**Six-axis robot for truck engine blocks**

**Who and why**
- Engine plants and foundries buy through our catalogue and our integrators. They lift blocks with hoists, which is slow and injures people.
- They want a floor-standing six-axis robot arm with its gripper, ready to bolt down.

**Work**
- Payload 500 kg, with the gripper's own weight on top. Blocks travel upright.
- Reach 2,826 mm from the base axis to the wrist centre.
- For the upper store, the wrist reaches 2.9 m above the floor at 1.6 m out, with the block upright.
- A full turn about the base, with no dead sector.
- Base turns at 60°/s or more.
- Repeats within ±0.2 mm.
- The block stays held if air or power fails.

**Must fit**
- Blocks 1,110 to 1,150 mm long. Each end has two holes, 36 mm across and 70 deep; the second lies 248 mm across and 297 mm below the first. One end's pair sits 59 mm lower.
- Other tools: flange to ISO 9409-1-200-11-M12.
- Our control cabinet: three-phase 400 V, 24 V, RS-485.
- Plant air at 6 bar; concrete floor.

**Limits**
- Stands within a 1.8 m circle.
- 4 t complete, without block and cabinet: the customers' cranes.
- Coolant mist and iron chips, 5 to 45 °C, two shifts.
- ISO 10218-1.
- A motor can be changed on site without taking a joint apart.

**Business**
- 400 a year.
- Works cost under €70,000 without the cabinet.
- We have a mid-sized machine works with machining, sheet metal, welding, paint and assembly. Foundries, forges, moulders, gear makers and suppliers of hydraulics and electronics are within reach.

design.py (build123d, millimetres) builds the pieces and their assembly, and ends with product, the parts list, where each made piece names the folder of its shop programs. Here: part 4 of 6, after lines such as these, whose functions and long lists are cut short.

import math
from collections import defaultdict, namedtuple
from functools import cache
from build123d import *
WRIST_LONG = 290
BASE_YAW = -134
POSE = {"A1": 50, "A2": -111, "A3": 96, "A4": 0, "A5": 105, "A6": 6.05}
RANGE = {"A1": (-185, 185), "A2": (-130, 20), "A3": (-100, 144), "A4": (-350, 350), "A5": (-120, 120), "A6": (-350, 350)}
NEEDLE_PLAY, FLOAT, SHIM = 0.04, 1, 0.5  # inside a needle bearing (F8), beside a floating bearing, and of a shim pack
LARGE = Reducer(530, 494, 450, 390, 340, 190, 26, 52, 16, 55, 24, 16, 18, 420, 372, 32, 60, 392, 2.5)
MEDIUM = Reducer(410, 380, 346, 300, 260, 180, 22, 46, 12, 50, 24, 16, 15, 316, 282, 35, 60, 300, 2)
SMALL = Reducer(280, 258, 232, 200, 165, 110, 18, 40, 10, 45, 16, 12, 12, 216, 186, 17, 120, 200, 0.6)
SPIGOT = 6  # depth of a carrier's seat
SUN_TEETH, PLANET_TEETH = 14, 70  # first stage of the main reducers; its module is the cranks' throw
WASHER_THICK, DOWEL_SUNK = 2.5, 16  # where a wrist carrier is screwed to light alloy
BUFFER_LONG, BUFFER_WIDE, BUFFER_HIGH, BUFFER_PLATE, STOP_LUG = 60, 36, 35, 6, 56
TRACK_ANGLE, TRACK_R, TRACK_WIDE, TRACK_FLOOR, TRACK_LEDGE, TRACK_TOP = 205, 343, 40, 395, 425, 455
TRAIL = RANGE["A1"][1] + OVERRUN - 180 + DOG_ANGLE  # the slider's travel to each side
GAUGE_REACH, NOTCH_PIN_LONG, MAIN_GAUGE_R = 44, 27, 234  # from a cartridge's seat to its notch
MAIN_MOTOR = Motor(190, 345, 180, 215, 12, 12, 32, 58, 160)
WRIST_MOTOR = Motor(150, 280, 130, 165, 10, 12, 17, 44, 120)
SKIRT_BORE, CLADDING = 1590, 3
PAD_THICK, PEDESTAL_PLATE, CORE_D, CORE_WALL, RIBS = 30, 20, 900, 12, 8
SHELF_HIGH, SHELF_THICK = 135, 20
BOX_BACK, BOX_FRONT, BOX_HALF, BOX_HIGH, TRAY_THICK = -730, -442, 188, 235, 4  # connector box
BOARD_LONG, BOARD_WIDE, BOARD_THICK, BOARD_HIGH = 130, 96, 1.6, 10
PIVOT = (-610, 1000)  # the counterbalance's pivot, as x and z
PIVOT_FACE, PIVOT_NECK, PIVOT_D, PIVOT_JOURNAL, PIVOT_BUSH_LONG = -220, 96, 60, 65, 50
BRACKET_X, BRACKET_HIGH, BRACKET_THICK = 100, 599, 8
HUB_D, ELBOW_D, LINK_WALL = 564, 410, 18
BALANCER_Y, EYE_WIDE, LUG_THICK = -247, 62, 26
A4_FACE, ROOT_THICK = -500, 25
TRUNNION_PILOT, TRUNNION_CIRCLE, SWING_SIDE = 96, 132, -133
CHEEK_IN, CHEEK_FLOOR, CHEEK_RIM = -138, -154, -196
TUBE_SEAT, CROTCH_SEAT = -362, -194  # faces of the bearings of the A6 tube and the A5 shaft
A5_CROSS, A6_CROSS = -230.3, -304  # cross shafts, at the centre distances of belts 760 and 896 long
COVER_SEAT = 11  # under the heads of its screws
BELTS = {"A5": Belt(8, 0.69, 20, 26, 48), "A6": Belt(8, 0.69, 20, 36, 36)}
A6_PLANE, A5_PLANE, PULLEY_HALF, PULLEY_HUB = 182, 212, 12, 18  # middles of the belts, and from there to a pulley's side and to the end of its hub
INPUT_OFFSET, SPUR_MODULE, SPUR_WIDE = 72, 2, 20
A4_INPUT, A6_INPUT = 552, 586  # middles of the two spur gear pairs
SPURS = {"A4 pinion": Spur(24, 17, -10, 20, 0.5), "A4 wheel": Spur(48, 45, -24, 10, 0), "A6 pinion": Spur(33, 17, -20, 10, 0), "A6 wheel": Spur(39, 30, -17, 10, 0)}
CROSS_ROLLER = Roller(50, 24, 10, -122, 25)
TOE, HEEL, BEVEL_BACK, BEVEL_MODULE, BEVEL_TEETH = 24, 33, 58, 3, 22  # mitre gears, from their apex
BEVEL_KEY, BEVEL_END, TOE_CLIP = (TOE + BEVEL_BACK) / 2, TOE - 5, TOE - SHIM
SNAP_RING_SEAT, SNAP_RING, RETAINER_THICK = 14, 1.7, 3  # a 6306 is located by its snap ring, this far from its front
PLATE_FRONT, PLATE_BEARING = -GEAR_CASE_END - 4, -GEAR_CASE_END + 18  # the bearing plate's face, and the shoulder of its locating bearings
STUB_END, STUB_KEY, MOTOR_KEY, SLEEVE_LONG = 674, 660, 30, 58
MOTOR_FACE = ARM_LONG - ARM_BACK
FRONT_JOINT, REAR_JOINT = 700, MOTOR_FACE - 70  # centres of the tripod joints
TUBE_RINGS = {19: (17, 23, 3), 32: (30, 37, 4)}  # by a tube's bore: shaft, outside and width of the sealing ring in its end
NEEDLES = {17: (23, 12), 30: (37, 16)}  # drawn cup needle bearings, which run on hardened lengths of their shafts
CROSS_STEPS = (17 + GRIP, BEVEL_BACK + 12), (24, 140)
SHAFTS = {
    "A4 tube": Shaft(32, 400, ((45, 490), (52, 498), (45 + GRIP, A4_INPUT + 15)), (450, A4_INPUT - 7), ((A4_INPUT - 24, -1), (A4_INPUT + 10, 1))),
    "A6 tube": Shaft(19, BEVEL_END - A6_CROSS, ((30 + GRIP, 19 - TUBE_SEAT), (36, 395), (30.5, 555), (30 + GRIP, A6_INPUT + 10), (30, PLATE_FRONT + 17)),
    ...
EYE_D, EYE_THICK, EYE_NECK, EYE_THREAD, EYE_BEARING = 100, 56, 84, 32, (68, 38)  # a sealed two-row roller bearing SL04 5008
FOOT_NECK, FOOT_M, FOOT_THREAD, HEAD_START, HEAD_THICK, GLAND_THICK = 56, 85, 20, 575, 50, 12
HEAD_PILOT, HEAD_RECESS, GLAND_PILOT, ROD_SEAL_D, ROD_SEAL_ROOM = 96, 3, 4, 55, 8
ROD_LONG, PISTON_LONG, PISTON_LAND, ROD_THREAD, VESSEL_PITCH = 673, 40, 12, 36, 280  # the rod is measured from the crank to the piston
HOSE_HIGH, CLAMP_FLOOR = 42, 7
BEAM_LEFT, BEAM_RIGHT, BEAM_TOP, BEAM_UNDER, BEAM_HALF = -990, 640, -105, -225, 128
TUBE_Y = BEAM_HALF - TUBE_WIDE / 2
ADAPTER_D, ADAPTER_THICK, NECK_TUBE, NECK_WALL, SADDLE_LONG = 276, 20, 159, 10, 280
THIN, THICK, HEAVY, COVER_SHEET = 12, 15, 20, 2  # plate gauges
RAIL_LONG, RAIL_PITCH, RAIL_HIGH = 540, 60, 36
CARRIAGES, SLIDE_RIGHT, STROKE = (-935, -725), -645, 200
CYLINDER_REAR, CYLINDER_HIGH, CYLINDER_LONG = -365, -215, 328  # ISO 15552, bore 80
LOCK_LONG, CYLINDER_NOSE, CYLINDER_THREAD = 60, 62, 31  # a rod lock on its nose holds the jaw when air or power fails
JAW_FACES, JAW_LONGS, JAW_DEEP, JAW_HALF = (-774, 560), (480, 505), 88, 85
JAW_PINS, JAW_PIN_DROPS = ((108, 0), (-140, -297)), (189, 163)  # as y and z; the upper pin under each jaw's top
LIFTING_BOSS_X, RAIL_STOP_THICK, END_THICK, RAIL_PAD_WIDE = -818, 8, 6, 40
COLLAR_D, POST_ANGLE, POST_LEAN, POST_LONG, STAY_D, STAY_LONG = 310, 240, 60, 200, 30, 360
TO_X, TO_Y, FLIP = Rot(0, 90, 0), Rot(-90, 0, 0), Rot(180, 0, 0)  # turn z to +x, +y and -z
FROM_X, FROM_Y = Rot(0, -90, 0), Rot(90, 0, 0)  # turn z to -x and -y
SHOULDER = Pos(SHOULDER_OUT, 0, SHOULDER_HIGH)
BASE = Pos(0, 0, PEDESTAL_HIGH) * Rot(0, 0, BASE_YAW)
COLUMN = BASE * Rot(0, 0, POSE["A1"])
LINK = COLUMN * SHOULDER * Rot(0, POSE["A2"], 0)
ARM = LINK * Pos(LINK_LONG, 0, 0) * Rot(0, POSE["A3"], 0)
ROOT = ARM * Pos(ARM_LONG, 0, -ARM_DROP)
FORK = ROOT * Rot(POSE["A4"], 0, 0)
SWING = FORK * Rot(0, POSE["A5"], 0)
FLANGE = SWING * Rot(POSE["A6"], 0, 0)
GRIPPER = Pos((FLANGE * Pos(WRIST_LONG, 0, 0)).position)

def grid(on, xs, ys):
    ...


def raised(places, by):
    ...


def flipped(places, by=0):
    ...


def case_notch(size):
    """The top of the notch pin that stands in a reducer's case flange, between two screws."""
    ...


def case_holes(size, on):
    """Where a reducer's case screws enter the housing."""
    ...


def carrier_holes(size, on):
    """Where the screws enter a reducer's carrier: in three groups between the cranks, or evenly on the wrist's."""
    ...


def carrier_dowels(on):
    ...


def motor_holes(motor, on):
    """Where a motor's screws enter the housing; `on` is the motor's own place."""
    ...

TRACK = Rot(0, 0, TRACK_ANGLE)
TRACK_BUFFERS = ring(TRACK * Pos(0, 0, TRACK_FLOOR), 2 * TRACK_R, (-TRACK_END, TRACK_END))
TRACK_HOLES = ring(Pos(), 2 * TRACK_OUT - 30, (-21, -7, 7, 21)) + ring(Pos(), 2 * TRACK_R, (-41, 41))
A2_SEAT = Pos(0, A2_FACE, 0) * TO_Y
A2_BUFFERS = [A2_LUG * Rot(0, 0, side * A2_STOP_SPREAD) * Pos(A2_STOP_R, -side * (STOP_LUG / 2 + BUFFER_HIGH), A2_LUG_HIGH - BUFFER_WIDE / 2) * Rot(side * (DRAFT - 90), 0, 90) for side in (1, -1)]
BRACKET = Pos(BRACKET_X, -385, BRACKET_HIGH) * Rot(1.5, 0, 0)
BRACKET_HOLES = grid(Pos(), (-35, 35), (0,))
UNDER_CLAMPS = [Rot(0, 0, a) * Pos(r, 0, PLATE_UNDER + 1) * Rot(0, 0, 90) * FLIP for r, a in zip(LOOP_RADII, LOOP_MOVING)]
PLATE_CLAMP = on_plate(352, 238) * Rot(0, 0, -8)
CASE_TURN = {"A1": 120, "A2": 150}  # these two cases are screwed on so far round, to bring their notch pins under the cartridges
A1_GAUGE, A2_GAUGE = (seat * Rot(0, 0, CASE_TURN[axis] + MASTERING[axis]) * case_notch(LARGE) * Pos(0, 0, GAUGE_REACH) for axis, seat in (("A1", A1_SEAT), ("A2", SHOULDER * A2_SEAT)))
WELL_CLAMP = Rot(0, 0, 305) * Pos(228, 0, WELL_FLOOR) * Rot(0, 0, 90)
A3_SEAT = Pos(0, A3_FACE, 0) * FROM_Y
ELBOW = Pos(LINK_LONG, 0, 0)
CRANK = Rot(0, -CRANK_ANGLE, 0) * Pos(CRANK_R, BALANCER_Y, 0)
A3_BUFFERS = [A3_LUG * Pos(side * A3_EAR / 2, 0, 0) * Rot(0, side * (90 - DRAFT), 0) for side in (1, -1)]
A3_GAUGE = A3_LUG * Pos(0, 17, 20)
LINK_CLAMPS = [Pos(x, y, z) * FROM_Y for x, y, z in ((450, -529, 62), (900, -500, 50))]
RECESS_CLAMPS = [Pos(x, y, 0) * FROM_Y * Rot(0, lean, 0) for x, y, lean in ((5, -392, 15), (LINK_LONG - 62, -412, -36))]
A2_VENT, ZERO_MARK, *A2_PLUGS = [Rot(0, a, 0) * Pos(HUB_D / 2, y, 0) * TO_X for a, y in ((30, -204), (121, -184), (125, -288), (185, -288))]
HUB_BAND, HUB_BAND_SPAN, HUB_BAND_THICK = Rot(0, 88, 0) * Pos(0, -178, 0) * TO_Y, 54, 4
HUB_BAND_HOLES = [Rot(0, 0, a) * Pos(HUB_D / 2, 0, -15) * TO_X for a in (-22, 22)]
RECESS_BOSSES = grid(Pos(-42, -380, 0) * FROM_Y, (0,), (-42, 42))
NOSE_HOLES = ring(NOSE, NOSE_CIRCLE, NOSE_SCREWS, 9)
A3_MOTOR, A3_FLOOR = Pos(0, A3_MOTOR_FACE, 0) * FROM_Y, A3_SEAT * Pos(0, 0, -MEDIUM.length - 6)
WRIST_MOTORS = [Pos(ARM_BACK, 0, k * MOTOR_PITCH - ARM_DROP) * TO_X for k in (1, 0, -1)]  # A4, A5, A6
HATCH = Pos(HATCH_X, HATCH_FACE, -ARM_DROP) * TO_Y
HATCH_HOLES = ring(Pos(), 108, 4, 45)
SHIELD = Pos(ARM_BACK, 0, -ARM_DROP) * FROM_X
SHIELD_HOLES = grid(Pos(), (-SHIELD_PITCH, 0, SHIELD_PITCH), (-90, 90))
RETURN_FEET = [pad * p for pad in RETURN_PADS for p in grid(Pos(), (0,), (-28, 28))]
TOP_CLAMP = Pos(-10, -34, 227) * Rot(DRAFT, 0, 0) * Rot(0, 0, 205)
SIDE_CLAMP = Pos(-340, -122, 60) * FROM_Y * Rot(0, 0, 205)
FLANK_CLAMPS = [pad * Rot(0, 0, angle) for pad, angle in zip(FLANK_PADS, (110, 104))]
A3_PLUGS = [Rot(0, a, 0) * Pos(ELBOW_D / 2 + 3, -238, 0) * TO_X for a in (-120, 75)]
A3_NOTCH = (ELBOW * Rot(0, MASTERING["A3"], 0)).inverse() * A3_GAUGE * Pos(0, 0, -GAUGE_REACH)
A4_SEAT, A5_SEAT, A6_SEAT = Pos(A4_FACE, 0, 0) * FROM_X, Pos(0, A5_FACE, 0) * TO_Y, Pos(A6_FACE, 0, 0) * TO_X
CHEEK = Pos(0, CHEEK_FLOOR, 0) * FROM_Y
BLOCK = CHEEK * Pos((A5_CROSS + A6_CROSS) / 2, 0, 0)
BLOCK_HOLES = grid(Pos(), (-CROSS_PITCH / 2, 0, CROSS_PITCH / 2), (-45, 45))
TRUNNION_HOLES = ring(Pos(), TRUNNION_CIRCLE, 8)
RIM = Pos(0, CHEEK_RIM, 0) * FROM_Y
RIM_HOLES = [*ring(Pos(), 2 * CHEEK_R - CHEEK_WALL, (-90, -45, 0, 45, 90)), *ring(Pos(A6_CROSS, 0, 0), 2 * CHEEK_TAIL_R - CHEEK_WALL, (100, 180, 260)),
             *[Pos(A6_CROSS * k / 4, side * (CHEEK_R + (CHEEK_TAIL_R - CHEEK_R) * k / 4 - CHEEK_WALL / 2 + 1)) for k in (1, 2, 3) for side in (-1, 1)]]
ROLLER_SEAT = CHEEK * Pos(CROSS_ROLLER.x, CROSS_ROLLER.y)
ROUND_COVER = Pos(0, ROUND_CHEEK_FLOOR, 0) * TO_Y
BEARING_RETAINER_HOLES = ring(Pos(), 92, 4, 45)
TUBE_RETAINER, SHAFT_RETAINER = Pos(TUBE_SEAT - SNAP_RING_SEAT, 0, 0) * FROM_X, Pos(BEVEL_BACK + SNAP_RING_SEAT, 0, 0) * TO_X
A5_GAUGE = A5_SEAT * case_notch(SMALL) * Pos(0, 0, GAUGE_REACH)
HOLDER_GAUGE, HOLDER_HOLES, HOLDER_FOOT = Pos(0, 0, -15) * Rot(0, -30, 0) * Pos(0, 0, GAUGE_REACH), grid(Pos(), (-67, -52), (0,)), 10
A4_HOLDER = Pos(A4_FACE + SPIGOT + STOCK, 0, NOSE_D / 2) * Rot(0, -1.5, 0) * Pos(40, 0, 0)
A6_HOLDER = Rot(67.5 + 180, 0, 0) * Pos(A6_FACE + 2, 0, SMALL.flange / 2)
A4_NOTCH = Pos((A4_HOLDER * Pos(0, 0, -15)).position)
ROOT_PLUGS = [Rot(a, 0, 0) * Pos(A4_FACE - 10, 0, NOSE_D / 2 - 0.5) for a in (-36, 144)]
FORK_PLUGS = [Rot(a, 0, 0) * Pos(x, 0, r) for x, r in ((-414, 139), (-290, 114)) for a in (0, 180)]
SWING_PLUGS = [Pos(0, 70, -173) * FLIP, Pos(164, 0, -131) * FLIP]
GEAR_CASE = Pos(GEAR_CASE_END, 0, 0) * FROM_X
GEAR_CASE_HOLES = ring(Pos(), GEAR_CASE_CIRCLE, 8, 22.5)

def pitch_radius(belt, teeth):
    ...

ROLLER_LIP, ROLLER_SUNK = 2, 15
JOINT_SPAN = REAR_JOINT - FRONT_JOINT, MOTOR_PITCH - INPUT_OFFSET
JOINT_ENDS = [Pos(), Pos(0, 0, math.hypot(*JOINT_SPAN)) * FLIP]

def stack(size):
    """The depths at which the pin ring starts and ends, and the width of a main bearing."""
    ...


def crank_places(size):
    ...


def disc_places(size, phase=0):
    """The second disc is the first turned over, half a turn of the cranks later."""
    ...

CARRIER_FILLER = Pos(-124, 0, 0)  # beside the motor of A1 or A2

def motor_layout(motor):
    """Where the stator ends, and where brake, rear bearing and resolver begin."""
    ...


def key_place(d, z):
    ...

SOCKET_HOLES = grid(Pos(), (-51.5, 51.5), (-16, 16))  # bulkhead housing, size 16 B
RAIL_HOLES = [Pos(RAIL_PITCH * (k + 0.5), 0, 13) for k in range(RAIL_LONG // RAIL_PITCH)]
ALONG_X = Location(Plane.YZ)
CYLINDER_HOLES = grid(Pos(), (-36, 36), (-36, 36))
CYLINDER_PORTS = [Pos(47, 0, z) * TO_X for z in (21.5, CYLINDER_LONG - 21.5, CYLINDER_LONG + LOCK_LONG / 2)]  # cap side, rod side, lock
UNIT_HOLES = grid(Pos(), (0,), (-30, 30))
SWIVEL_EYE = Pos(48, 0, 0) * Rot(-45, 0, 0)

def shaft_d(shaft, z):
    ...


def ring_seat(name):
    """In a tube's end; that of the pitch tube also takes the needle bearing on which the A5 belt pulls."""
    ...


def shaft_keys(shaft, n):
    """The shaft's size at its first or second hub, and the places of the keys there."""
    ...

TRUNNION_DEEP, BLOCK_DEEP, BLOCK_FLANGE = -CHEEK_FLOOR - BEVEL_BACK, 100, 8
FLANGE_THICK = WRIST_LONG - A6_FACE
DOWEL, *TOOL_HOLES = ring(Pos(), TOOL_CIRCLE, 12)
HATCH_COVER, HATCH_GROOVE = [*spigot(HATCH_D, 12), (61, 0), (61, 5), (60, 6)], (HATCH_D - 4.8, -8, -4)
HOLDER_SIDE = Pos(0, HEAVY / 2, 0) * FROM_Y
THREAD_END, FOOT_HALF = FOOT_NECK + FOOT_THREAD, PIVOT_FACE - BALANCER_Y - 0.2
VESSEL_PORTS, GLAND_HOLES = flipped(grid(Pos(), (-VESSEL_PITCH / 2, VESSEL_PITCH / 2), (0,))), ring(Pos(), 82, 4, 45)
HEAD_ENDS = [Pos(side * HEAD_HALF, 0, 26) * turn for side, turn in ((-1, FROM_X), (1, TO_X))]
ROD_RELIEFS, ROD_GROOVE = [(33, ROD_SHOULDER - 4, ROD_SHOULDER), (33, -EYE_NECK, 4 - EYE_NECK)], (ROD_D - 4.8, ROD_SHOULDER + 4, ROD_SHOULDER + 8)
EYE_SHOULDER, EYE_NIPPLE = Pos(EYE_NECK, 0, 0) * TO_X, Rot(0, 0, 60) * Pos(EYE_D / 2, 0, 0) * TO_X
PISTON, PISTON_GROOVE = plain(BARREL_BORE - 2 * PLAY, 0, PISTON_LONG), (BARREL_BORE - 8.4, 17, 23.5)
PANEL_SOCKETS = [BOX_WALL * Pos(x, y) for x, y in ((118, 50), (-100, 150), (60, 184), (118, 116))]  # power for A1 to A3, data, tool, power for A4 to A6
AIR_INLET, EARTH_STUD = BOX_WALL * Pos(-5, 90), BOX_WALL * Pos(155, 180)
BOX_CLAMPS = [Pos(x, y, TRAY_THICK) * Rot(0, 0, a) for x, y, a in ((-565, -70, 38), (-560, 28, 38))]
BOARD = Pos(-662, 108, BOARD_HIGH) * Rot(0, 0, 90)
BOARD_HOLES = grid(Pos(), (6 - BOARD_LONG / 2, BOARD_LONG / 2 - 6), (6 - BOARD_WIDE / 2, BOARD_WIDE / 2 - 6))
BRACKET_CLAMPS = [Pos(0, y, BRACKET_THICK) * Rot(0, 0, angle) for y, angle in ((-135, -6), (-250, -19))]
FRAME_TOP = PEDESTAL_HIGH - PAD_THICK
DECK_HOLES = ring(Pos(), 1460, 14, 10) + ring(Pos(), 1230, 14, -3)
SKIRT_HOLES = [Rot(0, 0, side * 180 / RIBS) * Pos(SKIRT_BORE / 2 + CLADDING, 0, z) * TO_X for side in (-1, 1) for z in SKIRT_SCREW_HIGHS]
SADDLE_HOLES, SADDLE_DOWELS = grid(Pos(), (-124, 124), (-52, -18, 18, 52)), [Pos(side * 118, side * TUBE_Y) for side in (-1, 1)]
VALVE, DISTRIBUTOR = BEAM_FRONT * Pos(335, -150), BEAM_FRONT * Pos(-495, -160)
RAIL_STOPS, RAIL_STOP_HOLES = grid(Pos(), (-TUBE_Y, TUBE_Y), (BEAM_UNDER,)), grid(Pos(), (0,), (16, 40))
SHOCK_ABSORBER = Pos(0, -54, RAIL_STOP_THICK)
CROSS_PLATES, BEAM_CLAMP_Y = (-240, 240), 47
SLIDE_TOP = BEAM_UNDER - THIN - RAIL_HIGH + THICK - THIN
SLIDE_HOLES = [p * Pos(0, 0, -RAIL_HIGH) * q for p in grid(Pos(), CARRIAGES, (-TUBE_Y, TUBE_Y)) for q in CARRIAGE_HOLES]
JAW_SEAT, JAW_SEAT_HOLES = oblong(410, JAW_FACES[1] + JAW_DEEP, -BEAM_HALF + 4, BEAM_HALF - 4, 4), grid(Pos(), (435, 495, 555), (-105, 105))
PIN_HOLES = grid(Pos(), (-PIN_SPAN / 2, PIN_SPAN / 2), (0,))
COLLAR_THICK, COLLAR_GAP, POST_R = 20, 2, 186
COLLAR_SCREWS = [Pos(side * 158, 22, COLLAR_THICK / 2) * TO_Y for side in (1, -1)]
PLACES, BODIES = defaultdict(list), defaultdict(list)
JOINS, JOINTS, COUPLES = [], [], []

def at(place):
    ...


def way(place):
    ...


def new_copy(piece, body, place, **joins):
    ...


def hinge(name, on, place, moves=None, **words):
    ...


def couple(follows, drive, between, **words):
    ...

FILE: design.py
class Bench:
    """The steps of one sub-assembly. A piece comes in along the z axis of its own place, or of `side`."""

    def __init__(self, name):
        self.name, self.steps = name, []

    def put(self, names, side, travel, **words):
        self.steps.append({"put": names, "from": way(side), "travel": travel, **words})

    def fit(self, piece, body, place, travel=100, side=None, **joins):
        name = new_copy(piece, body, place, **joins)
        self.put([name], place if side is None else side, travel)
        return name

    def lead(self, piece, body, place, *moves):
        """For a piece that comes round a corner; the moves go from its place outward."""
        name = new_copy(piece, body, place)
        self.steps.append({"put": [name], "path": [at(Pos(move)) for move in moves]})
        return name

    def fit_all(self, piece, body, places, travel=60, **joins):
        sides = defaultdict(list)
        for place in places:
            sides[tuple(round(c, 4) for c in way(place))].append(place)
        for alike in sides.values():
            self.put([new_copy(piece, body, place, **joins) for place in alike], alike[0], travel)

    def screws(self, size, body, places, grip, kind="Screw"):
        self.fit_all(f"{kind} {size}", body, raised(places, grip), int(size.split("x")[1]) + 2)

    def led_screws(self, size, body, places, grip, aside=None):
        """Screws that are brought in from the side, as a rule away from the middle of their pattern."""
        middle = sum((p.position for p in places), Vector()) / len(places)
        for place, head in zip(places, raised(places, grip)):
            self.lead(f"Screw {size}", body, head, Plane(place).z_dir * (int(size.split("x")[1]) + 12), aside or (place.position - middle).normalized() * 300)

    def take(self, bench, side, travel, **words):
        self.steps.append({"group": bench.name, "steps": bench.steps})
        self.put([f"@{bench.name}"], side, travel, **words)

    def bearing(self, number, place, side, shaft, housing, travel=60):
        """Shaft and housing are each a body and the copy on which that ring is pressed; a floating ring has none."""
        self.put([new_copy(f"Bearing {number} {part} ring", body, place, press=seat) for part, (body, *seat) in (("inner", shaft), ("outer", housing))], side, travel)

    def key(self, shaft, on, end, body=None):
        d, places = shaft_keys(SHAFTS[shaft], end)
        self.fit_all(f"Key {d}", body or shaft, [on * p for p in places], 7)

    def clip(self, shaft, on, n, side=None, travel=50):
        z, way_out = SHAFTS[shaft].clips[n]
        self.fit(f"Circlip {shaft_d(SHAFTS[shaft], z)}", shaft, on * Pos(0, 0, z) * Rot(90 - 90 * way_out, 0, 0), travel, side)

    def hub(self, piece, shaft, on, end, z, travel=60, how="press"):
        """A key, and a hub that is pushed over it from that end of the shaft."""
        self.key(shaft, on, end)
        return self.fit(piece, shaft, on * Pos(0, 0, z), travel, on if end else on * FLIP, **{how: f"{shaft}-1"})

    def mitre(self, shaft, on, apex=0, travel=60):
        """A mitre gear between its shim packs, and the circlip in front of it."""
        d = shaft_keys(SHAFTS[shaft], 0)[0]
        self.fit(f"Shim {d}", shaft, on * Pos(0, 0, apex + BEVEL_BACK - SHIM), travel, on * FLIP)
        gear = self.hub(f"Mitre gear {d}", shaft, on, 0, apex, travel)
        self.fit(f"Shim {d}", shaft, on * Pos(0, 0, apex + TOE_CLIP), travel, on * FLIP)
        self.clip(shaft, on, 0, travel=travel)
        return gear

    def retainer(self, body, seat, travel):
        self.fit("Bearing retainer", body, seat * Pos(0, 0, SNAP_RING), travel)
        self.screws("M5x16", body, [seat * p for p in BEARING_RETAINER_HOLES], SNAP_RING + RETAINER_THICK)

    def tube_ring(self, tube, on):
        """Keeps the oil from creeping along the shaft inside a tube."""
        shaft, _, wide = TUBE_RINGS[SHAFTS[tube].bore]
        self.fit(f"Sealing ring {shaft}", tube, on * Pos(0, 0, SHAFTS[tube].steps[-1][1] - wide), 120, press=f"{tube}-1")

    def carrier_screws(self, size, body, on, grip):
        """Hardened washers keep the heads from sinking into light alloy."""
        self.fit_all("Carrier washer", body, raised(carrier_holes(SMALL, on), grip), 90)
        self.screws(size, body, carrier_holes(SMALL, on), grip + WASHER_THICK)

    def carrier_dowels(self, body, seat, housing, *pins):
        for piece, place in zip(pins, raised(carrier_dowels(seat), -DOWEL_SUNK)):
            self.fit(piece, body, place, 130, press=housing)

    def hose_clamp(self, body, place, screw="M8x20", piece="Hose clamp"):
        name = self.fit(piece, body, place, 20)
        self.screws(screw, body, [place], CLAMP_FLOOR)
        return name


def fit_reducer(bench, axis, size, seat, carrier, case, moving, sense, shaft=None):
    """`sense` is the way the case turns about the carrier when the axis runs forward."""
    kind, (front, rear, wide) = {LARGE: "Large", MEDIUM: "Elbow", SMALL: "Wrist"}[size], stack(size)
    part = lambda name, body, place=Pos(): new_copy(f"{kind} reducer {name}", body, seat * place)
    turned_by = sense * POSE[axis]
    housed, phase = Rot(0, 0, turned_by + CASE_TURN.get(axis, 0)), size.pins * turned_by
    rims = {case: part("case", case, housed), carrier: part("carrier", carrier)}
    fixed = [*(part("bearing", case, Pos(0, 0, -z)) for z in (front, rear + wide)), part("seal", case, Pos(0, 0, -9) * FLIP), part("O-ring", case, Pos(0, 0, -size.seat - 10.7))]
    if shaft:
        cranks = {shaft: part(f"eccentric {shaft_keys(SHAFTS[shaft], 0)[0]}", shaft, Rot(0, 0, phase))}
    else:
        cranks = {f"{axis} crank {n}": part("crank", f"{axis} crank {n}", place * Rot(0, 0, phase)) for n, place in enumerate(crank_places(size), 1)}
        for name, place in zip(cranks, crank_places(size)):
            hinge(name, carrier, seat * place * Pos(0, 0, -front))
    discs = {f"{axis} disc {n}": part("disc", f"{axis} disc {n}", place) for n, place in enumerate(disc_places(size, phase), 1)}
    for (name, lobed), place in zip(discs.items(), disc_places(size, phase)):
        hinge(name, next(iter(cranks)), seat * Pos(place.position) * crank_places(size)[0], range=sorted(-sense * size.pins * (end - POSE[axis]) for end in RANGE[axis]))
        couple(name, axis, [lobed, rims[moving]], ratio=-sense * size.pins, unit=True)
    for name, crank in cranks.items():
        couple(name, f"{axis} disc 1", [crank, discs[f"{axis} disc 1"]], ratio=(axis == "A6") / size.pins - 1, unit=True)
    driver = cranks[shaft] if shaft else part("input gear", gear := f"{axis} input gear", Rot(0, 0, -phase * PLANET_TEETH / SUN_TEETH))
    if not shaft:
        hinge(gear, case if size is MEDIUM else carrier, seat)
        couple(gear, f"{axis} crank 1", [driver, cranks[f"{axis} crank 1"]], ratio=-PLANET_TEETH / SUN_TEETH - (size is MEDIUM) / size.pins, unit=True)
    bench.put([*rims.values(), *cranks.values(), *discs.values(), *fixed, *[driver] * (size is LARGE)], seat, 500)
    bench.screws(f"M{size.case_m}x{size.case_long}", case, case_holes(size, seat * housed), size.seat - size.neck)
    if axis in ("A1", "A2", "A5"):
        bench.fit("Notch pin", case, seat * housed * case_notch(size), 30, press=rims[case])
    if size is LARGE:
        bench.fit("Vent plug" if axis == "A1" else "Oil plug", carrier, seat * CARRIER_FILLER, 16)
    return driver


MOTORS = {}


def fit_motor(bench, axis, motor, place, body, turning, turn=0):
    """The housing is turned about the shaft to bring the sockets to the cables."""
    kind, housed, (_, brake, bearing, resolver) = "Main" if motor is MAIN_MOTOR else "Wrist", place * Rot(0, 0, turn), motor_layout(motor)
    parts = [new_copy(f"{kind} motor {name}", body, housed * Pos(0, 0, z)) for name, z in (("housing", 0), ("stator", 0), ("brake", brake), ("resolver", resolver), ("bearing", bearing), ("bearing", -18))]
    parts.append(new_copy(f"{kind} motor rotor", turning, place))
    MOTORS[axis] = motor, housed, parts
    bench.put(parts, place * FLIP, 750)
    return parts[-1]


def fit_main_motor(bench, axis, place, body, input_gear, turn, screw):
    rotor = fit_motor(bench, axis, MAIN_MOTOR, place, body, f"{axis} rotor", turn)
    bench.screws(screw, body, motor_holes(MAIN_MOTOR, place * Rot(0, 0, turn)), MAIN_MOTOR.lip)
    hinge(f"{axis} rotor", body, place if axis == "A3" else place * FLIP)
    couple(f"{axis} rotor", f"{axis} input gear", [rotor, input_gear], ratio=1)


def slack_off(roller, belt, centres):
    """The turn of an eccentric at which its wheel just meets the belt's teeth; turned on from there, it tightens it."""
    lean = math.asin((pitch_radius(belt, belt.large) - pitch_radius(belt, belt.small)) / centres)
    gap = pitch_radius(belt, belt.large) - belt.sunk - 0.43 * belt.pitch - roller.d / 2 + roller.x * math.sin(lean) - roller.y * math.cos(lean)
    return Rot(0, 0, 90 + math.degrees(lean + math.acos(gap / roller.throw)))


def fit_buffers(bench, body, frame, seats):
    for seat in seats:
        bench.fit("Buffer", body, frame * seat, 20)
        bench.screws("M8x20", body, [frame * seat], BUFFER_PLATE)


def fit_plugs(bench, body, frame, plugs, gauges=()):
    bench.fit_all("Oil plug", body, [frame * p * Pos(0, 0, -1) for p in plugs], 16)
    bench.fit_all("Gauge cartridge", body, [frame * p for p in gauges], GAUGE_REACH + 2)


def fit_gauge_holder(bench, body, on):
    bench.fit("Gauge holder", body, on * HOLDER_SIDE, 30, on)
    bench.screws("M6x20", body, [on * p for p in HOLDER_HOLES], HOLDER_FOOT)
    fit_plugs(bench, body, on, (), [HOLDER_GAUGE])


def fit_trailing_stop(bench):
    track = BASE * TRACK
    bench.fit_all("Track buffer", "base", [BASE * p for p in TRACK_BUFFERS], 70)
    bench.fit("Stop slider", "trailing stop", track * Pos(0, 0, TRACK_FLOOR), 140)
    bench.fit("Track cover", "base", cover := track * Pos(0, 0, TRACK_TOP))
    bench.screws("M10x30", "base", [cover * p for p in TRACK_HOLES], THIN)
    hinge("trailing stop", "base", track * Pos(0, 0, TRACK_LEDGE), range=[-TRAIL, TRAIL])


def build_pedestal(bench):
    floor = bench.fit("Floor plate", "base", foot := Rot(0, 0, BASE_YAW))
    shells = [bench.fit("Core shell", "base", foot * Rot(0, 0, a) * Pos(0, 0, PEDESTAL_PLATE), 400, weld=floor) for a in (90, 270)]
    ribs = [bench.fit("Pedestal rib", "base", foot * Rot(0, 0, (k + 0.5) * 360 / RIBS) * Pos(0, PEDESTAL_PLATE / 2, PEDESTAL_PLATE) * FROM_Y, 400, foot, weld=[floor, shells[2 * k // RIBS]]) for k in range(RIBS)]
    top = bench.fit("Top plate", "base", foot * Pos(0, 0, FRAME_TOP - PEDESTAL_PLATE), weld=ribs + shells)
    for a in range(0, 360, 90):
        bench.fit("Foot pad", "base", foot * Rot(0, 0, a) * Pos(0, 0, FRAME_TOP), weld=top)
    for quarter in (foot * Rot(0, 0, a) for a in range(0, 360, 90)):
        bench.fit("Skirt", "base", quarter, 300, quarter * TO_X)
        bench.screws("M8x16", "base", [quarter * p for p in SKIRT_HOLES], 0, "Button screw")
    bench.fit("Deck", "base", deck := foot * Pos(0, 0, FRAME_TOP))
    bench.screws("M8x16", "base", [deck * p for p in DECK_HOLES], CLADDING, "Button screw")


BOX = BASE * Pos(0, 0, SHELF_HIGH)


def build_connector_box():
    bench = Bench("connector box")
    tray = bench.fit("Connector tray", "base", BOX)
    bench.put([new_copy("Standoff", "base", BOX * BOARD * p * Pos(0, 0, -BOARD_HIGH), press=tray) for p in BOARD_HOLES], FLIP, 20)
    bench.fit("Resolver board", "base", BOX * BOARD, 250)
    bench.screws("M4x10", "base", [BOX * BOARD * p for p in BOARD_HOLES], BOARD_THICK)
    bench.fit_all("Panel socket", "base", [BOX * p for p in PANEL_SOCKETS])
    bench.screws("M4x10", "base", [BOX * p * q for p in PANEL_SOCKETS for q in SOCKET_HOLES], 4)
    bench.fit("Air inlet", "base", BOX * AIR_INLET)
    bench.screws("M8x20", "base", flipped([BOX * EARTH_STUD]), TRAY_THICK)
    bench.fit("Nut M8", "base", BOX * EARTH_STUD)
    for place in BOX_CLAMPS:
        bench.hose_clamp("base", BOX * place)
    bench.fit_all("Nut M8", "base", flipped([BOX * p for p in BOX_CLAMPS], -TRAY_THICK))
    return bench


def build_column():
    bench = Bench("column")
    bench.fit("Column", "column", COLUMN)
    fit_plugs(bench, "column", COLUMN, (), [A1_GAUGE, A2_GAUGE])
    fit_buffers(bench, "column", COLUMN, A2_BUFFERS)
    bench.fit("Rating plate", "column", plate := COLUMN * Rot(0, 0, 285) * Pos(0, 0, 686), 30, plate * TO_X, glue="Column-1")
    bench.fit("Hose bracket", "column", COLUMN * BRACKET, 30)
    bench.screws("M10x25", "column", [COLUMN * BRACKET * p for p in BRACKET_HOLES], BRACKET_THICK)
    for place in (*UNDER_CLAMPS, PLATE_CLAMP):
        bench.hose_clamp("column", COLUMN * place)
    for place in BRACKET_CLAMPS:
        bench.hose_clamp("column", COLUMN * BRACKET * place, "M8x16")
    bench.hose_clamp("column", COLUMN * WELL_CLAMP, piece="Cable clamp")
    return bench


def build_link():
    bench = Bench("link")
    bench.fit("Link arm", "link", LINK)
    fit_plugs(bench, "link", LINK, A2_PLUGS, [A3_GAUGE])
    bench.fit("Vent plug", "link", LINK * A2_VENT, 16)
    bench.fit("Zero mark", "link", LINK * ZERO_MARK * Pos(0, 0, -HUB_D / 2) * FROM_X * TO_Y, 30, LINK * ZERO_MARK, glue="Link arm-1")
    bench.fit("Hub band", "link", band := LINK * HUB_BAND, 30, band * TO_X)
    bench.screws("M5x10", "link", [band * p for p in HUB_BAND_HOLES], HUB_BAND_THICK, "Button screw")
    bench.screws("M8x16", "link", [LINK * p for p in RECESS_BOSSES], 0)
    fit_buffers(bench, "link", LINK, A3_BUFFERS)
    for place in (*LINK_CLAMPS, RECESS_CLAMPS[0]):
        bench.hose_clamp("link", LINK * place)
    bench.hose_clamp("link", LINK * RECESS_CLAMPS[1], piece="Elbow hose clamp")
    return bench, fit_reducer(bench, "A2", LARGE, COLUMN * SHOULDER * A2_SEAT, "column", "link", "link", 1)


CRANK_REACH = (SHOULDER * Rot(0, POSE["A2"], 0) * CRANK).position - Vector(PIVOT[0], BALANCER_Y, PIVOT[1])
BALANCER = COLUMN * Pos(PIVOT[0], BALANCER_Y, PIVOT[1]) * Rot(0, math.degrees(math.atan2(CRANK_REACH.X, CRANK_REACH.Z)), 0)
BALANCER_EYE = BALANCER * Pos(0, 0, CRANK_REACH.length)
BELLOWS_START = HEAD_START + HEAD_THICK + GLAND_THICK
BELLOWS_LONG = CRANK_REACH.length - EYE_NECK - BELLOWS_START


def build_balancer():
    bench, rod, eye, piston, foot = (Bench(name) for name in ("counterbalance", "piston rod", "rod eye", "piston", "balancer foot"))
    head, back = BALANCER * Pos(0, 0, HEAD_START), BALANCER * FLIP
    bench.fit("Balancer barrel", "cylinder", BALANCER)
    bench.fit("Balancer head", "cylinder", head, weld="Balancer barrel-1")  # fillet weld all round
    bench.fit("Rod bush", "cylinder", head * Pos(0, 0, HEAD_RECESS), press="Balancer head-1")
    bench.fit("Rod seal", "cylinder", head * Pos(0, 0, HEAD_THICK - GLAND_PILOT) * FLIP, side=head)
    bench.fit("Gland plate", "cylinder", head * Pos(0, 0, HEAD_THICK))
    bench.screws("M8x25", "cylinder", [head * p for p in GLAND_HOLES], HEAD_THICK + GLAND_THICK)
    rod.fit("Piston rod", "rod", BALANCER_EYE)
    rod.fit("Rod O-ring", "rod", BALANCER_EYE * Pos(0, 0, sum(ROD_GROOVE[1:]) / 2) * FLIP, 40)
    piston.fit("Piston", "rod", seat := BALANCER_EYE * Pos(0, 0, -ROD_LONG - PISTON_LONG))
    piston.fit("Piston seal", "rod", seat * Pos(0, 0, PISTON_GROOVE[1]), 40, snap="Piston-1")
    rod.take(piston, back, 60)
    bench.take(rod, back, 760)
    bench.fit("Bellows", "rod", BALANCER * Pos(0, 0, BELLOWS_START), 150)
    eye.fit("Rod eye", "rod", pin := BALANCER_EYE * TO_X * TO_Y)
    eye.fit("Eye bearing", "rod", pin * Pos(0, 0, -EYE_BEARING[1] / 2), press="Rod eye-1")
    eye.fit("Eye nipple", "rod", pin * EYE_NIPPLE, 10)
    eye.fit_all("Eye spacer", "rod", raised([pin, pin * FLIP], EYE_BEARING[1] / 2), 20)
    bench.take(eye, BALANCER, 60)
    foot.fit("Balancer foot", "cylinder", BALANCER)
    foot.fit("Pivot bush", "cylinder", BALANCER * TO_Y * Pos(0, 0, -PIVOT_BUSH_LONG / 2), press="Balancer foot-1")
    bench.take(foot, back, 60)
    bench.fit_all("Accumulator", "cylinder", [head * p for p in VESSEL_PORTS])
    bench.fit("Pressure gauge", "cylinder", head * HEAD_ENDS[0])
    bench.fit("Bursting plug", "cylinder", head * HEAD_ENDS[1])
    hinge("balancer pivot", "column", BALANCER * TO_Y, "cylinder")
    hinge("balancer stroke", "cylinder", head, "rod", type="slide", range=[round(end + ROD_LONG - CRANK_REACH.length, 1) for end in (THREAD_END + PISTON_LONG + 0.1, HEAD_START + HEAD_RECESS - 0.1)])
    return bench


def build_swing():
    bench, shaft, on = Bench("swing"), Bench("A6 shaft"), SWING * TO_X
    bench.fit("Swing housing", "swing", SWING)
    fit_plugs(bench, "swing", SWING, SWING_PLUGS)
    shaft.fit("A6 shaft", "A6 shaft", on)
    shaft.bearing(6306, on * Pos(0, 0, BEVEL_BACK), on * FLIP, ("A6 shaft", "A6 shaft-1"), ("swing", "Swing housing-1"))
    gear = shaft.mitre("A6 shaft", on)
    shaft.key("A6 shaft", on, 1)
    bench.take(shaft, on, 230)
    bench.retainer("swing", SWING * SHAFT_RETAINER, 170)
    hinge("A6 shaft", "swing", on * Pos(0, 0, BEVEL_BACK))
    JOINS.append([fit_reducer(bench, "A6", SMALL, FLANGE * A6_SEAT, "flange", "swing", "flange", -1, "A6 shaft"), "A6 shaft-1", "glue"])
    bench.fit("Tool flange", "flange", flange := FLANGE * A6_SEAT)
    bench.screws("M12x35", "flange", carrier_holes(SMALL, flange), 12)
    bench.fit("Dowel", "flange", flange * DOWEL * Pos(0, 0, FLANGE_THICK - 12), press="Tool flange-1")
    fit_gauge_holder(bench, "swing", SWING * A6_HOLDER)
    JOINS.append([fit_reducer(bench, "A5", SMALL, FORK * A5_SEAT, "fork", "swing", "swing", 1, "Pitch shaft"), "Pitch shaft-1", "glue"])
    bench.bearing(61916, SWING * Pos(0, SWING_SIDE, 0) * TO_Y, SWING * FROM_Y, ("fork",), ("swing", "Swing housing-1"))
    return bench, gear


# the A5 train is drawn a quarter turn on, which brings its teeth into mesh
CROSS = {"A5": FORK * Pos(A5_CROSS, 0, 0) * FROM_Y * Rot(0, 0, 90), "A6": FORK * Pos(A6_CROSS, 0, 0) * FROM_Y}
REARWARD, PITCH = FORK * FROM_X, FORK * FROM_Y
A5_LINE = REARWARD * Rot(0, 0, 90)


def build_bevel_stage(bench):
    """The two concentric shafts, and the block with the two cross shafts that they drive."""
    inner, tube, block, on = Bench("A5 shaft"), Bench("A6 tube"), Bench("bevel block"), FORK * BLOCK
    inner.fit("A5 shaft", "A5 shaft", A5_LINE)
    inner.clip("A5 shaft", A5_LINE, 1, A5_LINE * FLIP, 130)
    drivers = {"A5": ("A5 shaft", inner.mitre("A5 shaft", A5_LINE, -A5_CROSS, 130))}
    tube.fit("A6 tube", "A6 tube", REARWARD)
    tube.bearing(6306, REARWARD * Pos(0, 0, -TUBE_SEAT), REARWARD * FLIP, ("A6 tube", "A6 tube-1"), ("fork", "Fork-1"))
    drivers["A6"] = "A6 tube", tube.mitre("A6 tube", REARWARD, -A6_CROSS)
    block.fit("Bevel block", "fork", on)
    for axis, place in CROSS.items():
        name, (driver, gear) = f"{axis} cross shaft", drivers[axis]
        shaft = Bench(name)
        block.bearing(6203, back := place * Pos(0, 0, BEVEL_BACK), place * FLIP, (name, f"{name}-1"), ("fork", "Bevel block-1"))
        block.fit("Bore circlip", "fork", back * FLIP, 20)
        shaft.fit(name, name, place)
        shaft.bearing(6204, place * Pos(0, 0, CROSS_STEPS[1][1]), place, (name, f"{name}-1"), ("fork",), 100)
        block.take(shaft, place, 200)
        block.fit("Cross shaft seal", "fork", place * Pos(0, 0, BLOCK_FLANGE - CHEEK_FLOOR) * FLIP, 90, place, press="Bevel block-1")
        hinge(name, "fork", place * Pos(0, 0, 110))
        hinge(driver, "fork", REARWARD * Pos(0, 0, 400))
        couple(driver, name, [gear, block.mitre(name, place)], ratio=-1)
    bench.fit("Needle bearing 17", "fork", REARWARD * Pos(0, 0, -CROTCH_SEAT - NEEDLES[17][1]), 300, press="Fork-1")
    bench.take(inner, REARWARD, 300)
    bench.take(tube, REARWARD, 360)
    bench.retainer("fork", FORK * TUBE_RETAINER, 310)
    bench.tube_ring("A6 tube", REARWARD)
    bench.take(block, on, 200)
    bench.screws("M6x20", "fork", [on * p for p in BLOCK_HOLES], BLOCK_FLANGE)


ROLLER_FEET = {"A6": -CHEEK_FLOOR, "A5": A6_PLANE + CROSS_ROLLER.wide / 2 + ROLLER_LIP}


def build_pitch_joint(bench):
    (swing, gear), trunnion, shaft, cheek, tube = build_swing(), Bench("trunnion"), Bench("pitch shaft"), FORK * CHEEK, SWING * FROM_Y
    bench.take(swing, FORK * TO_X, 360)
    trunnion.fit("Trunnion", "fork", cheek)
    for number, z, side in ((6006, BEVEL_BACK, PITCH * FLIP), (6007, BLOCK_FLANGE - CHEEK_FLOOR - 14, PITCH)):
        trunnion.bearing(number, PITCH * Pos(0, 0, z), side, ("Pitch tube", "Pitch tube-1"), ("fork", "Trunnion-1"))
    trunnion.fit("Pitch tube", "Pitch tube", tube, 160)
    trunnion.fit("Needle bearing 17", "Pitch tube", tube * Pos(0, 0, ring_seat("Pitch tube")[0][1]), 20, press="Pitch tube-1")
    hinge("Pitch tube", "swing", PITCH * Pos(0, 0, 110))
    couple("Pitch tube", "A6 shaft", [trunnion.mitre("Pitch tube", tube), gear], ratio=-1)
    bench.take(trunnion, cheek, 200)
    bench.screws("M6x20", "fork", [cheek * p for p in TRUNNION_HOLES], BLOCK_FLANGE)
    shaft.fit("Pitch shaft", "Pitch shaft", PITCH)
    shaft.key("Pitch shaft", PITCH, 0)
    shaft.clip("Pitch shaft", PITCH, 0)
    bench.take(shaft, PITCH * FLIP, 460)
    bench.tube_ring("Pitch tube", tube)
    hinge("Pitch shaft", "fork", PITCH)
    bench.carrier_dowels("fork", FORK * A5_SEAT, "Fork-1", "Carrier dowel", "Diamond pin")
    bench.fit("Centring cover", "fork", FORK * ROUND_COVER)
    bench.carrier_screws("M12x55", "fork", FORK * ROUND_COVER, 10)
    for axis, name, place, z in (("A6", "Pitch tube", tube, A6_PLANE), ("A5", "Pitch shaft", PITCH, A5_PLANE)):
        cross = f"{axis} cross shaft"
        if axis == "A5":
            bench.clip(name, place, 1, place)
        wheels = [bench.hub(f"{axis} cross pulley", cross, CROSS[axis], 1, z), bench.hub(f"{axis} pitch pulley", name, place, 1, z, 80)]
        for held, on in ((cross, CROSS[axis]), (name, place)):
            bench.clip(held, on, -1)
        bench.steps.append({"put": [belt := new_copy(f"{axis} belt", "fork", PITCH * Pos(0, 0, z))], "in_place": "threaded"})
        couple(cross, name, wheels, belt=belt)
        turn = slack_off(CROSS_ROLLER, BELTS[axis], -A5_CROSS if axis == "A5" else -A6_CROSS)
        bench.fit(f"{axis} belt roller", "fork", FORK * ROLLER_SEAT * Pos(0, 0, ROLLER_FEET[axis] + CHEEK_FLOOR) * turn)
    bench.screws("M10x70", "fork", [FORK * ROLLER_SEAT], A5_PLANE + CHEEK_FLOOR + CROSS_ROLLER.wide / 2 + ROLLER_LIP - ROLLER_SUNK)
    bench.fit("Belt cover", "fork", rim := FORK * RIM, 60)
    bench.screws("M6x25", "fork", [rim * p for p in RIM_HOLES], COVER_SEAT)


INPUT_LINES = {"A4": ROOT * Pos(0, 0, INPUT_OFFSET) * FROM_X, "A6": ROOT * Pos(0, 0, -INPUT_OFFSET) * FROM_X}


def locate_input(bench, shaft, on):
    """The bearing that holds a shaft both ways in the bearing plate, and the seal behind it."""
    bench.bearing(6203, on * Pos(0, 0, PLATE_BEARING), on, (shaft, f"{shaft}-1"), ("arm", "Bearing plate-1"))
    bench.clip(shaft, on, -1)
    bench.fit("Bore circlip", "arm", on * Pos(0, 0, PLATE_BEARING + 12), 50)
    bench.fit("Input shaft seal", "arm", on * Pos(0, 0, PLATE_BEARING + 22) * FLIP, 50, on, press="Bearing plate-1")


def build_wrist():
    bench, tube, plate, seat, case = Bench("wrist"), Bench("A4 tube"), Bench("bearing plate"), ROOT * A4_SEAT, ROOT * GEAR_CASE
    bench.fit("Fork", "fork", FORK)
    fit_plugs(bench, "fork", FORK, FORK_PLUGS)
    bench.fit("Notch pin", "fork", FORK * A4_NOTCH, 30, press="Fork-1")
    build_bevel_stage(bench)
    build_pitch_joint(bench)
    fit_plugs(bench, "fork", FORK, (), [A5_GAUGE])
    eccentric = fit_reducer(bench, "A4", SMALL, seat, "arm", "fork", "fork", -1, "A4 tube")
    tube.fit("A4 tube", "A4 tube", REARWARD, glue=eccentric)
    tube.key("A4 tube", REARWARD, 0)
    bench.take(tube, seat, 300)
    bench.tube_ring("A4 tube", REARWARD)
    hinge("A4 tube", "arm", seat)
    bench.fit("Wrist root", "arm", ROOT, 220, seat)
    bench.carrier_dowels("arm", seat, "Wrist root-1", "Diamond pin")
    bench.carrier_screws("M12x50", "arm", seat, ROOT_THICK)
    fit_plugs(bench, "arm", ROOT, ROOT_PLUGS)
    bench.fit("A4 tube seal", "arm", seat * Pos(0, 0, ROOT_THICK) * FLIP, 180, seat, press="Wrist root-1")
    plate.fit("Bearing plate", "arm", case)
    plate.fit("Needle bearing 30", "arm", case * Pos(0, 0, -4), 30, case * FLIP, press="Bearing plate-1")
    for axis, z in (("A4", A4_INPUT), ("A6", A6_INPUT)):
        name, driven, on = f"{axis} input shaft", f"{axis} tube", INPUT_LINES[axis]
        bench.clip(driven, REARWARD, -2, REARWARD, 160)
        wheel, shaft = bench.hub(f"{axis} wheel", driven, REARWARD, 1, z, 160), Bench(name)
        bench.clip(driven, REARWARD, -1, travel=160)
        shaft.fit(name, name, on)
        couple(name, driven, [shaft.hub(f"{axis} pinion", name, on, 0, z), wheel], ratio=-SPURS[f"{axis} wheel"].teeth / SPURS[f"{axis} pinion"].teeth)
        shaft.clip(name, on, 0)
        shaft.bearing(6204, on * Pos(0, 0, PLATE_FRONT), on, (name, f"{name}-1"), ("arm",), 90)
        plate.take(shaft, on * FLIP, 90)
        locate_input(plate, name, on)
        plate.key(name, on, 1)
        hinge(name, "arm", on * Pos(0, 0, PLATE_BEARING))
    bench.clip("A5 shaft", A5_LINE, 2, A5_LINE, 70)
    bench.take(plate, case, 160)
    bench.screws("M8x25", "arm", [case * p for p in GEAR_CASE_HOLES], 12)
    locate_input(bench, "A5 shaft", A5_LINE)
    bench.hub("Coupling sleeve", "A5 shaft", A5_LINE, 1, STUB_END, how="glue")
    return bench

def build_arm():
    bench, wrist = Bench("arm"), build_wrist()
    bench.fit("Arm housing", "arm", ARM)
    fit_plugs(bench, "arm", ARM, A3_PLUGS)
    bench.fit("Notch pin", "arm", ARM * A3_NOTCH, 30, press="Arm housing-1")
    bench.fit("A3 shaft seal", "arm", ARM * A3_FLOOR * Pos(0, 0, -17), 160, press="Arm housing-1")
    bench.bearing(61907, floor := ARM * A3_FLOOR * Pos(0, 0, -10), floor, ("A3 input gear", "Elbow reducer input gear-1"), ("arm", "Arm housing-1"), 160)
    input_gear = fit_reducer(bench, "A3", MEDIUM, LINK * ELBOW * A3_SEAT, "link", "arm", "arm", -1)
    bench.take(wrist, ARM * TO_X, 260)
    bench.led_screws("M10x50", "arm", [ARM * p for p in NOSE_HOLES], ROOT_THICK + SPIGOT)
    fit_gauge_holder(bench, "arm", ROOT * A4_HOLDER)
    bench.fit("Motor shield", "arm", ARM * SHIELD)
    bench.screws("M8x25", "arm", [ARM * SHIELD * p for p in SHIELD_HOLES], 10)
    for axis, seat in zip(("A4", "A5", "A6"), WRIST_MOTORS):
        unit, place, turning = Bench(f"{axis} motor"), ARM * seat * Rot(0, 0, 90 if axis == "A5" else 180), "A5 shaft" if axis == "A5" else f"{axis} rotor"
        rotor = fit_motor(unit, axis, WRIST_MOTOR, place, "arm", turning, 90 * (axis == "A5"))
        unit.fit(f"Key {WRIST_MOTOR.shaft}", turning, place * key_place(WRIST_MOTOR.shaft, MOTOR_KEY), 6)
        if axis == "A5":
            sleeve, shaft = unit.fit("Coupling sleeve", turning, place * Pos(0, 0, WRIST_MOTOR.shaft_long), glue=rotor), Bench("connecting shaft")
            shaft.fit("Connecting shaft", turning, A5_LINE, glue=sleeve)
            for end in (0, 1):
                shaft.key("Connecting shaft", A5_LINE, end, turning)
            unit.take(shaft, place, 60)
            bench.take(unit, place * FLIP, 820)
        else:  # the drive shaft goes in on its motor; its front hub is guided on to the input shaft through the hatch
            name, driven, front = f"{axis} joint shaft", f"{axis} input shaft", INPUT_LINES[axis] * Pos(0, 0, FRONT_JOINT)
            line = front * Rot(0, math.degrees(math.atan2(*JOINT_SPAN[::-1])) * (1 if axis == "A4" else -1), 0)
            hubs = new_copy("Joint hub", driven, front, glue=f"{driven}-1"), new_copy("Joint hub", turning, place * Pos(0, 0, MOTOR_FACE - REAR_JOINT), glue=rotor)
            shaft = new_copy("Joint shaft", name, line)
            unit.put([*hubs, shaft, *(new_copy("Joint boot", name, line * end) for end in JOINT_ENDS)], place, 60)
            bench.steps += [{"group": unit.name, "steps": unit.steps}, {"put": [f"@{unit.name}"], "path": [at(Pos(Plane(on).z_dir * far)) for on, far in ((front, 32), (line, 600), (front, 220))]}]
            hinge(name, "arm", line)
            hinge(turning, "arm", place * FLIP)
            couple(name, driven, [shaft, hubs[0]], ratio=1)
            couple(turning, name, [hubs[1], shaft], ratio=1)
        bench.screws("M10x30", "arm", motor_holes(WRIST_MOTOR, place), WRIST_MOTOR.lip)
    bench.put([input_gear], ARM * A3_MOTOR * FLIP, 340)
    fit_main_motor(bench, "A3", LINK * ELBOW * A3_MOTOR, "arm", input_gear, -POSE["A3"], "M12x35")
    hatch = Bench("hatch")
    hatch.fit("Hatch cover", "arm", ARM * HATCH)
    hatch.fit("Hatch O-ring", "arm", ARM * HATCH * Pos(0, 0, sum(HATCH_GROOVE[1:]) / 2) * FLIP, 20)
    bench.take(hatch, ARM * HATCH, 40)
    bench.screws("M6x16", "arm", [ARM * HATCH * p for p in HATCH_HOLES], 6)
    for place, kind in zip((SIDE_CLAMP, TOP_CLAMP, *FLANK_CLAMPS), ("Cable", "Cable", "Elbow hose", "Hose")):
        bench.hose_clamp("arm", ARM * place, piece=f"{kind} clamp")
    bench.fit("Hose return unit", "arm", ARM, 40)
    bench.screws("M8x20", "arm", [ARM * p for p in RETURN_FEET], CLAMP_FLOOR)
    return bench


def build_jaw(bench, body, n, top, plate):
    """Jaw 0 slides and jaw 1 is fixed; they face each other."""
    out, long, face = 2 * n - 1, JAW_LONGS[n], GRIPPER * Pos(JAW_FACES[n], 0, top) * Rot(0, 0, 180 - 180 * n)
    kind, down, inward = ("Sliding", "Fixed")[n], FLIP, face * FROM_X
    front = bench.fit(f"{kind} jaw face", body, face * ALONG_X, side=down, weld=plate)
    for y in (THICK - JAW_HALF, THICK / 2, JAW_HALF):
        bench.fit(f"{kind} jaw rib", body, face * Pos(0, y, 0) * FROM_Y, 520, down, weld=[plate, front])
    for y in (-45, 45):
        bench.fit("Gusset", body, face * Pos(0, y + THICK / 2, 0) * FROM_Y, 520, down, weld=[plate, front])
    (y0, z0), (y1, z1) = JAW_PINS
    middle = GRIPPER.position + (JAW_FACES[n], (y0 + y1) / 2, top - JAW_PIN_DROPS[n] + (z0 + z1) / 2)
    bar = Location(Plane(middle, (0, y1 - y0, z1 - z0), (-out, 0, 0)))
    bench.fit("Pin bar", body, bar, weld=front)
    bench.fit_all("Jaw pin", body, [bar * p for p in raised(PIN_HOLES, HEAVY)])
    bench.fit_all("Nut M16", body, flipped([bar * p for p in PIN_HOLES]), 24)


TOOL = FLANGE * Pos(WRIST_LONG, 0, 0) * TO_X
SADDLE_PAD = GRIPPER * Pos(0, 0, BEAM_TOP)
CYLINDER = GRIPPER * Pos(CYLINDER_REAR, 0, CYLINDER_HIGH) * FROM_X
AIR_ELBOWS = [CYLINDER * port * Rot(0, 0, turn) for port, turn in zip(CYLINDER_PORTS, (0, 15, -22))]
BEAM_CLAMPS = grid(GRIPPER * Pos(0, 0, BEAM_UNDER), CROSS_PLATES, (-BEAM_CLAMP_Y,))
SWITCHES = [CYLINDER * Pos(41, 20, z) * TO_X for z in (64, 64 + STROKE)]


def build_gripper():
    bench, fixed, slide, under = Bench("gripper"), Bench("fixed jaw"), Bench("sliding jaw"), GRIPPER * Pos(0, 0, BEAM_UNDER) * FLIP
    # the beam is MAG welded, then painted
    tubes = [bench.fit("Front tube", "flange", GRIPPER), "Rear tube-1"]
    for x, side in ((BEAM_LEFT - END_THICK, FROM_X), (BEAM_RIGHT, TO_X)):
        bench.fit("End plate", "flange", GRIPPER * Pos(x, 0, 0) * ALONG_X, side=side, weld=tubes)
    bench.fit("Rear tube", "flange", GRIPPER, side=TO_Y)
    bench.fit("Cylinder bracket", "flange", GRIPPER * Pos(CYLINDER_REAR, 0, 0) * ALONG_X, side=under, weld=tubes)
    bench.fit("Centre plate", "flange", under, weld=tubes)
    bench.fit_all("Cross plate", "flange", grid(under, CROSS_PLATES, (0,)), weld=tubes)
    bench.fit("Jaw pad", "flange", under, weld=tubes)
    rails = grid(under * Pos(0, 0, THIN), (BEAM_LEFT,), (TUBE_Y, -TUBE_Y))
    pad = bench.fit("Saddle pad", "flange", SADDLE_PAD, weld=tubes)
    bench.fit_all("Dowel", "flange", [SADDLE_PAD * p for p in raised(SADDLE_DOWELS, THICK - 10)], press=pad)
    for tube, rail in zip(tubes, rails):
        bench.fit("Rail pad", "flange", rail * Pos(0, 0, -THIN), weld=tube)
        bench.fit("Rail block", "flange", rail * Pos(RAIL_LONG + 6, 0, -THIN), weld=tube)
    for rail in rails:
        bench.fit("Rail", "flange", rail)
        bench.screws("M6x20", "flange", [rail * p for p in RAIL_HOLES], 0)
        for x in CARRIAGES[::-1]:
            bench.fit("Carriage", "slide", rail * Pos(x - BEAM_LEFT, 0, 0), 320, FROM_X)
    bench.fit("Lifting boss", "flange", GRIPPER * Pos(LIFTING_BOSS_X, -TUBE_Y, BEAM_TOP), weld=tubes[0])
    for stop in (GRIPPER * Pos(BEAM_LEFT - END_THICK - RAIL_STOP_THICK, 0, 0) * ALONG_X * p for p in RAIL_STOPS):
        bench.fit("Rail stop", "flange", stop, side=FROM_X)
        bench.screws("M6x16", "flange", flipped([stop * p for p in RAIL_STOP_HOLES]), 0)
        bench.fit("Shock absorber", "flange", stop * SHOCK_ABSORBER, 30, FROM_X)
    bench.fit_all("Rest", "flange", rests := grid(under * Pos(0, 0, THIN), CROSS_PLATES, (0,)))
    bench.screws("M10x20", "flange", rests, 9)
    bench.fit("Proximity switch", "flange", under * Pos(0, 0, THIN))
    for place in BEAM_CLAMPS:
        bench.hose_clamp("flange", place, "M8x16", "Cable clamp")
    lug, cylinder = CYLINDER_REAR - CYLINDER_LONG - CYLINDER_NOSE - STROKE - HEAVY, Bench("cylinder")
    cylinder.put([body := new_copy("Cylinder body", "flange", CYLINDER), new_copy("Cylinder rod", "slide", CYLINDER * Pos(0, 0, STROKE))], under, 160)
    cylinder.fit_all("Cylinder switch", "flange", SWITCHES, 20, clamp=body)
    cylinder.fit("Rod nut", "slide", GRIPPER * Pos(lug, 0, CYLINDER_HIGH) * FROM_X, 20)
    bench.take(cylinder, under, 160)
    for pair, rise in ((CYLINDER_HOLES[:2], -250), (CYLINDER_HOLES[2:], 250)):
        bench.led_screws("M10x30", "flange", flipped([CYLINDER * p for p in pair]), THICK, (0, 0, rise))
    bench.fit_all("Air elbow", "flange", AIR_ELBOWS)
    plate = slide.fit("Slide plate", "slide", GRIPPER * Pos(0, 0, SLIDE_TOP) * FLIP)
    slide.fit("Rod lug", "slide", GRIPPER * Pos(lug, 0, 0) * ALONG_X, side=GRIPPER, weld=plate)
    build_jaw(slide, "slide", 0, SLIDE_TOP - THICK, plate)
    bench.take(slide, under, 150)
    bench.led_screws("M8x25", "slide", [PLACES["Slide plate"][0] * p for p in SLIDE_HOLES], THICK)
    build_jaw(fixed, "flange", 1, BEAM_UNDER - THICK - THIN, fixed.fit("Jaw plate", "flange", under * Pos(0, 0, THICK)))
    bench.take(fixed, under, 100)
    bench.screws("M12x25", "flange", [under * p for p in JAW_SEAT_HOLES], THICK + THIN)
    hinge("grip", "flange", under * Pos(CARRIAGES[0], 0, 25) * TO_X, "slide", type="slide", range=[0, STROKE])
    for piece, place in (("Valve", VALVE), ("Distributor", DISTRIBUTOR)):
        bench.fit(piece, "flange", GRIPPER * place)
        bench.screws("M5x35", "flange", [GRIPPER * place * p for p in UNIT_HOLES], 27)
    return bench


COLLAR = GRIPPER * Rot(0, 0, POST_ANGLE - 90) * Pos(0, 0, 1)
POST = COLLAR * Rot(0, 0, 90) * Pos(POST_R, 0, COLLAR_THICK) * Rot(0, POST_LEAN, 0)
SWIVEL = POST * Pos(0, 0, POST_LONG - 28) * Rot(0, 0, 138)
STAY = SWIVEL * SWIVEL_EYE * Pos(0, 0, STAY_LONG - 50)
STAY_CLAMP = STAY * Rot(0, 0, 195)


def build_tool(bench):
    adapter = Bench("adapter")
    adapter.fit("Adapter flange", "flange", TOOL)
    adapter.fit("Adapter neck", "flange", TOOL * Pos(0, 0, ADAPTER_THICK), weld="Adapter flange-1")
    adapter.fit("Saddle", "flange", GRIPPER * Pos(0, 0, BEAM_TOP + THICK), side=TOOL, weld="Adapter neck-1")
    holder = Bench("hose holder")
    holder.fit("Post collar", "flange", COLLAR, clamp="Tool flange-1")
    holder.fit("Hose post", "flange", POST, weld="Post collar-1")
    bench.take(holder, COLLAR * TO_Y, 200)
    bench.fit("Plain collar", "flange", rear := COLLAR * Rot(0, 0, 180), 140, rear * TO_Y, clamp="Tool flange-1")
    bench.screws("M8x45", "flange", [half * COLLAR_SCREWS[0] for half in (COLLAR, rear)], 0)
    bench.take(adapter, TOOL, 60)
    bench.fit_all("Screw M12x35", "flange", [TOOL * p for p in raised(TOOL_HOLES, ADAPTER_THICK)], 120)
    bench.take(build_gripper(), TOOL, 100)
    bench.fit_all("Screw M12x30", "flange", flipped([SADDLE_PAD * p for p in SADDLE_HOLES]), 170)
    bench.fit("Swivel clamp", "flange", SWIVEL, clamp="Hose post-1")
    bench.fit("Hose stay", "flange", STAY, clamp="Swivel clamp-1")
    bench.hose_clamp("flange", STAY_CLAMP, piece="Hose trumpet")
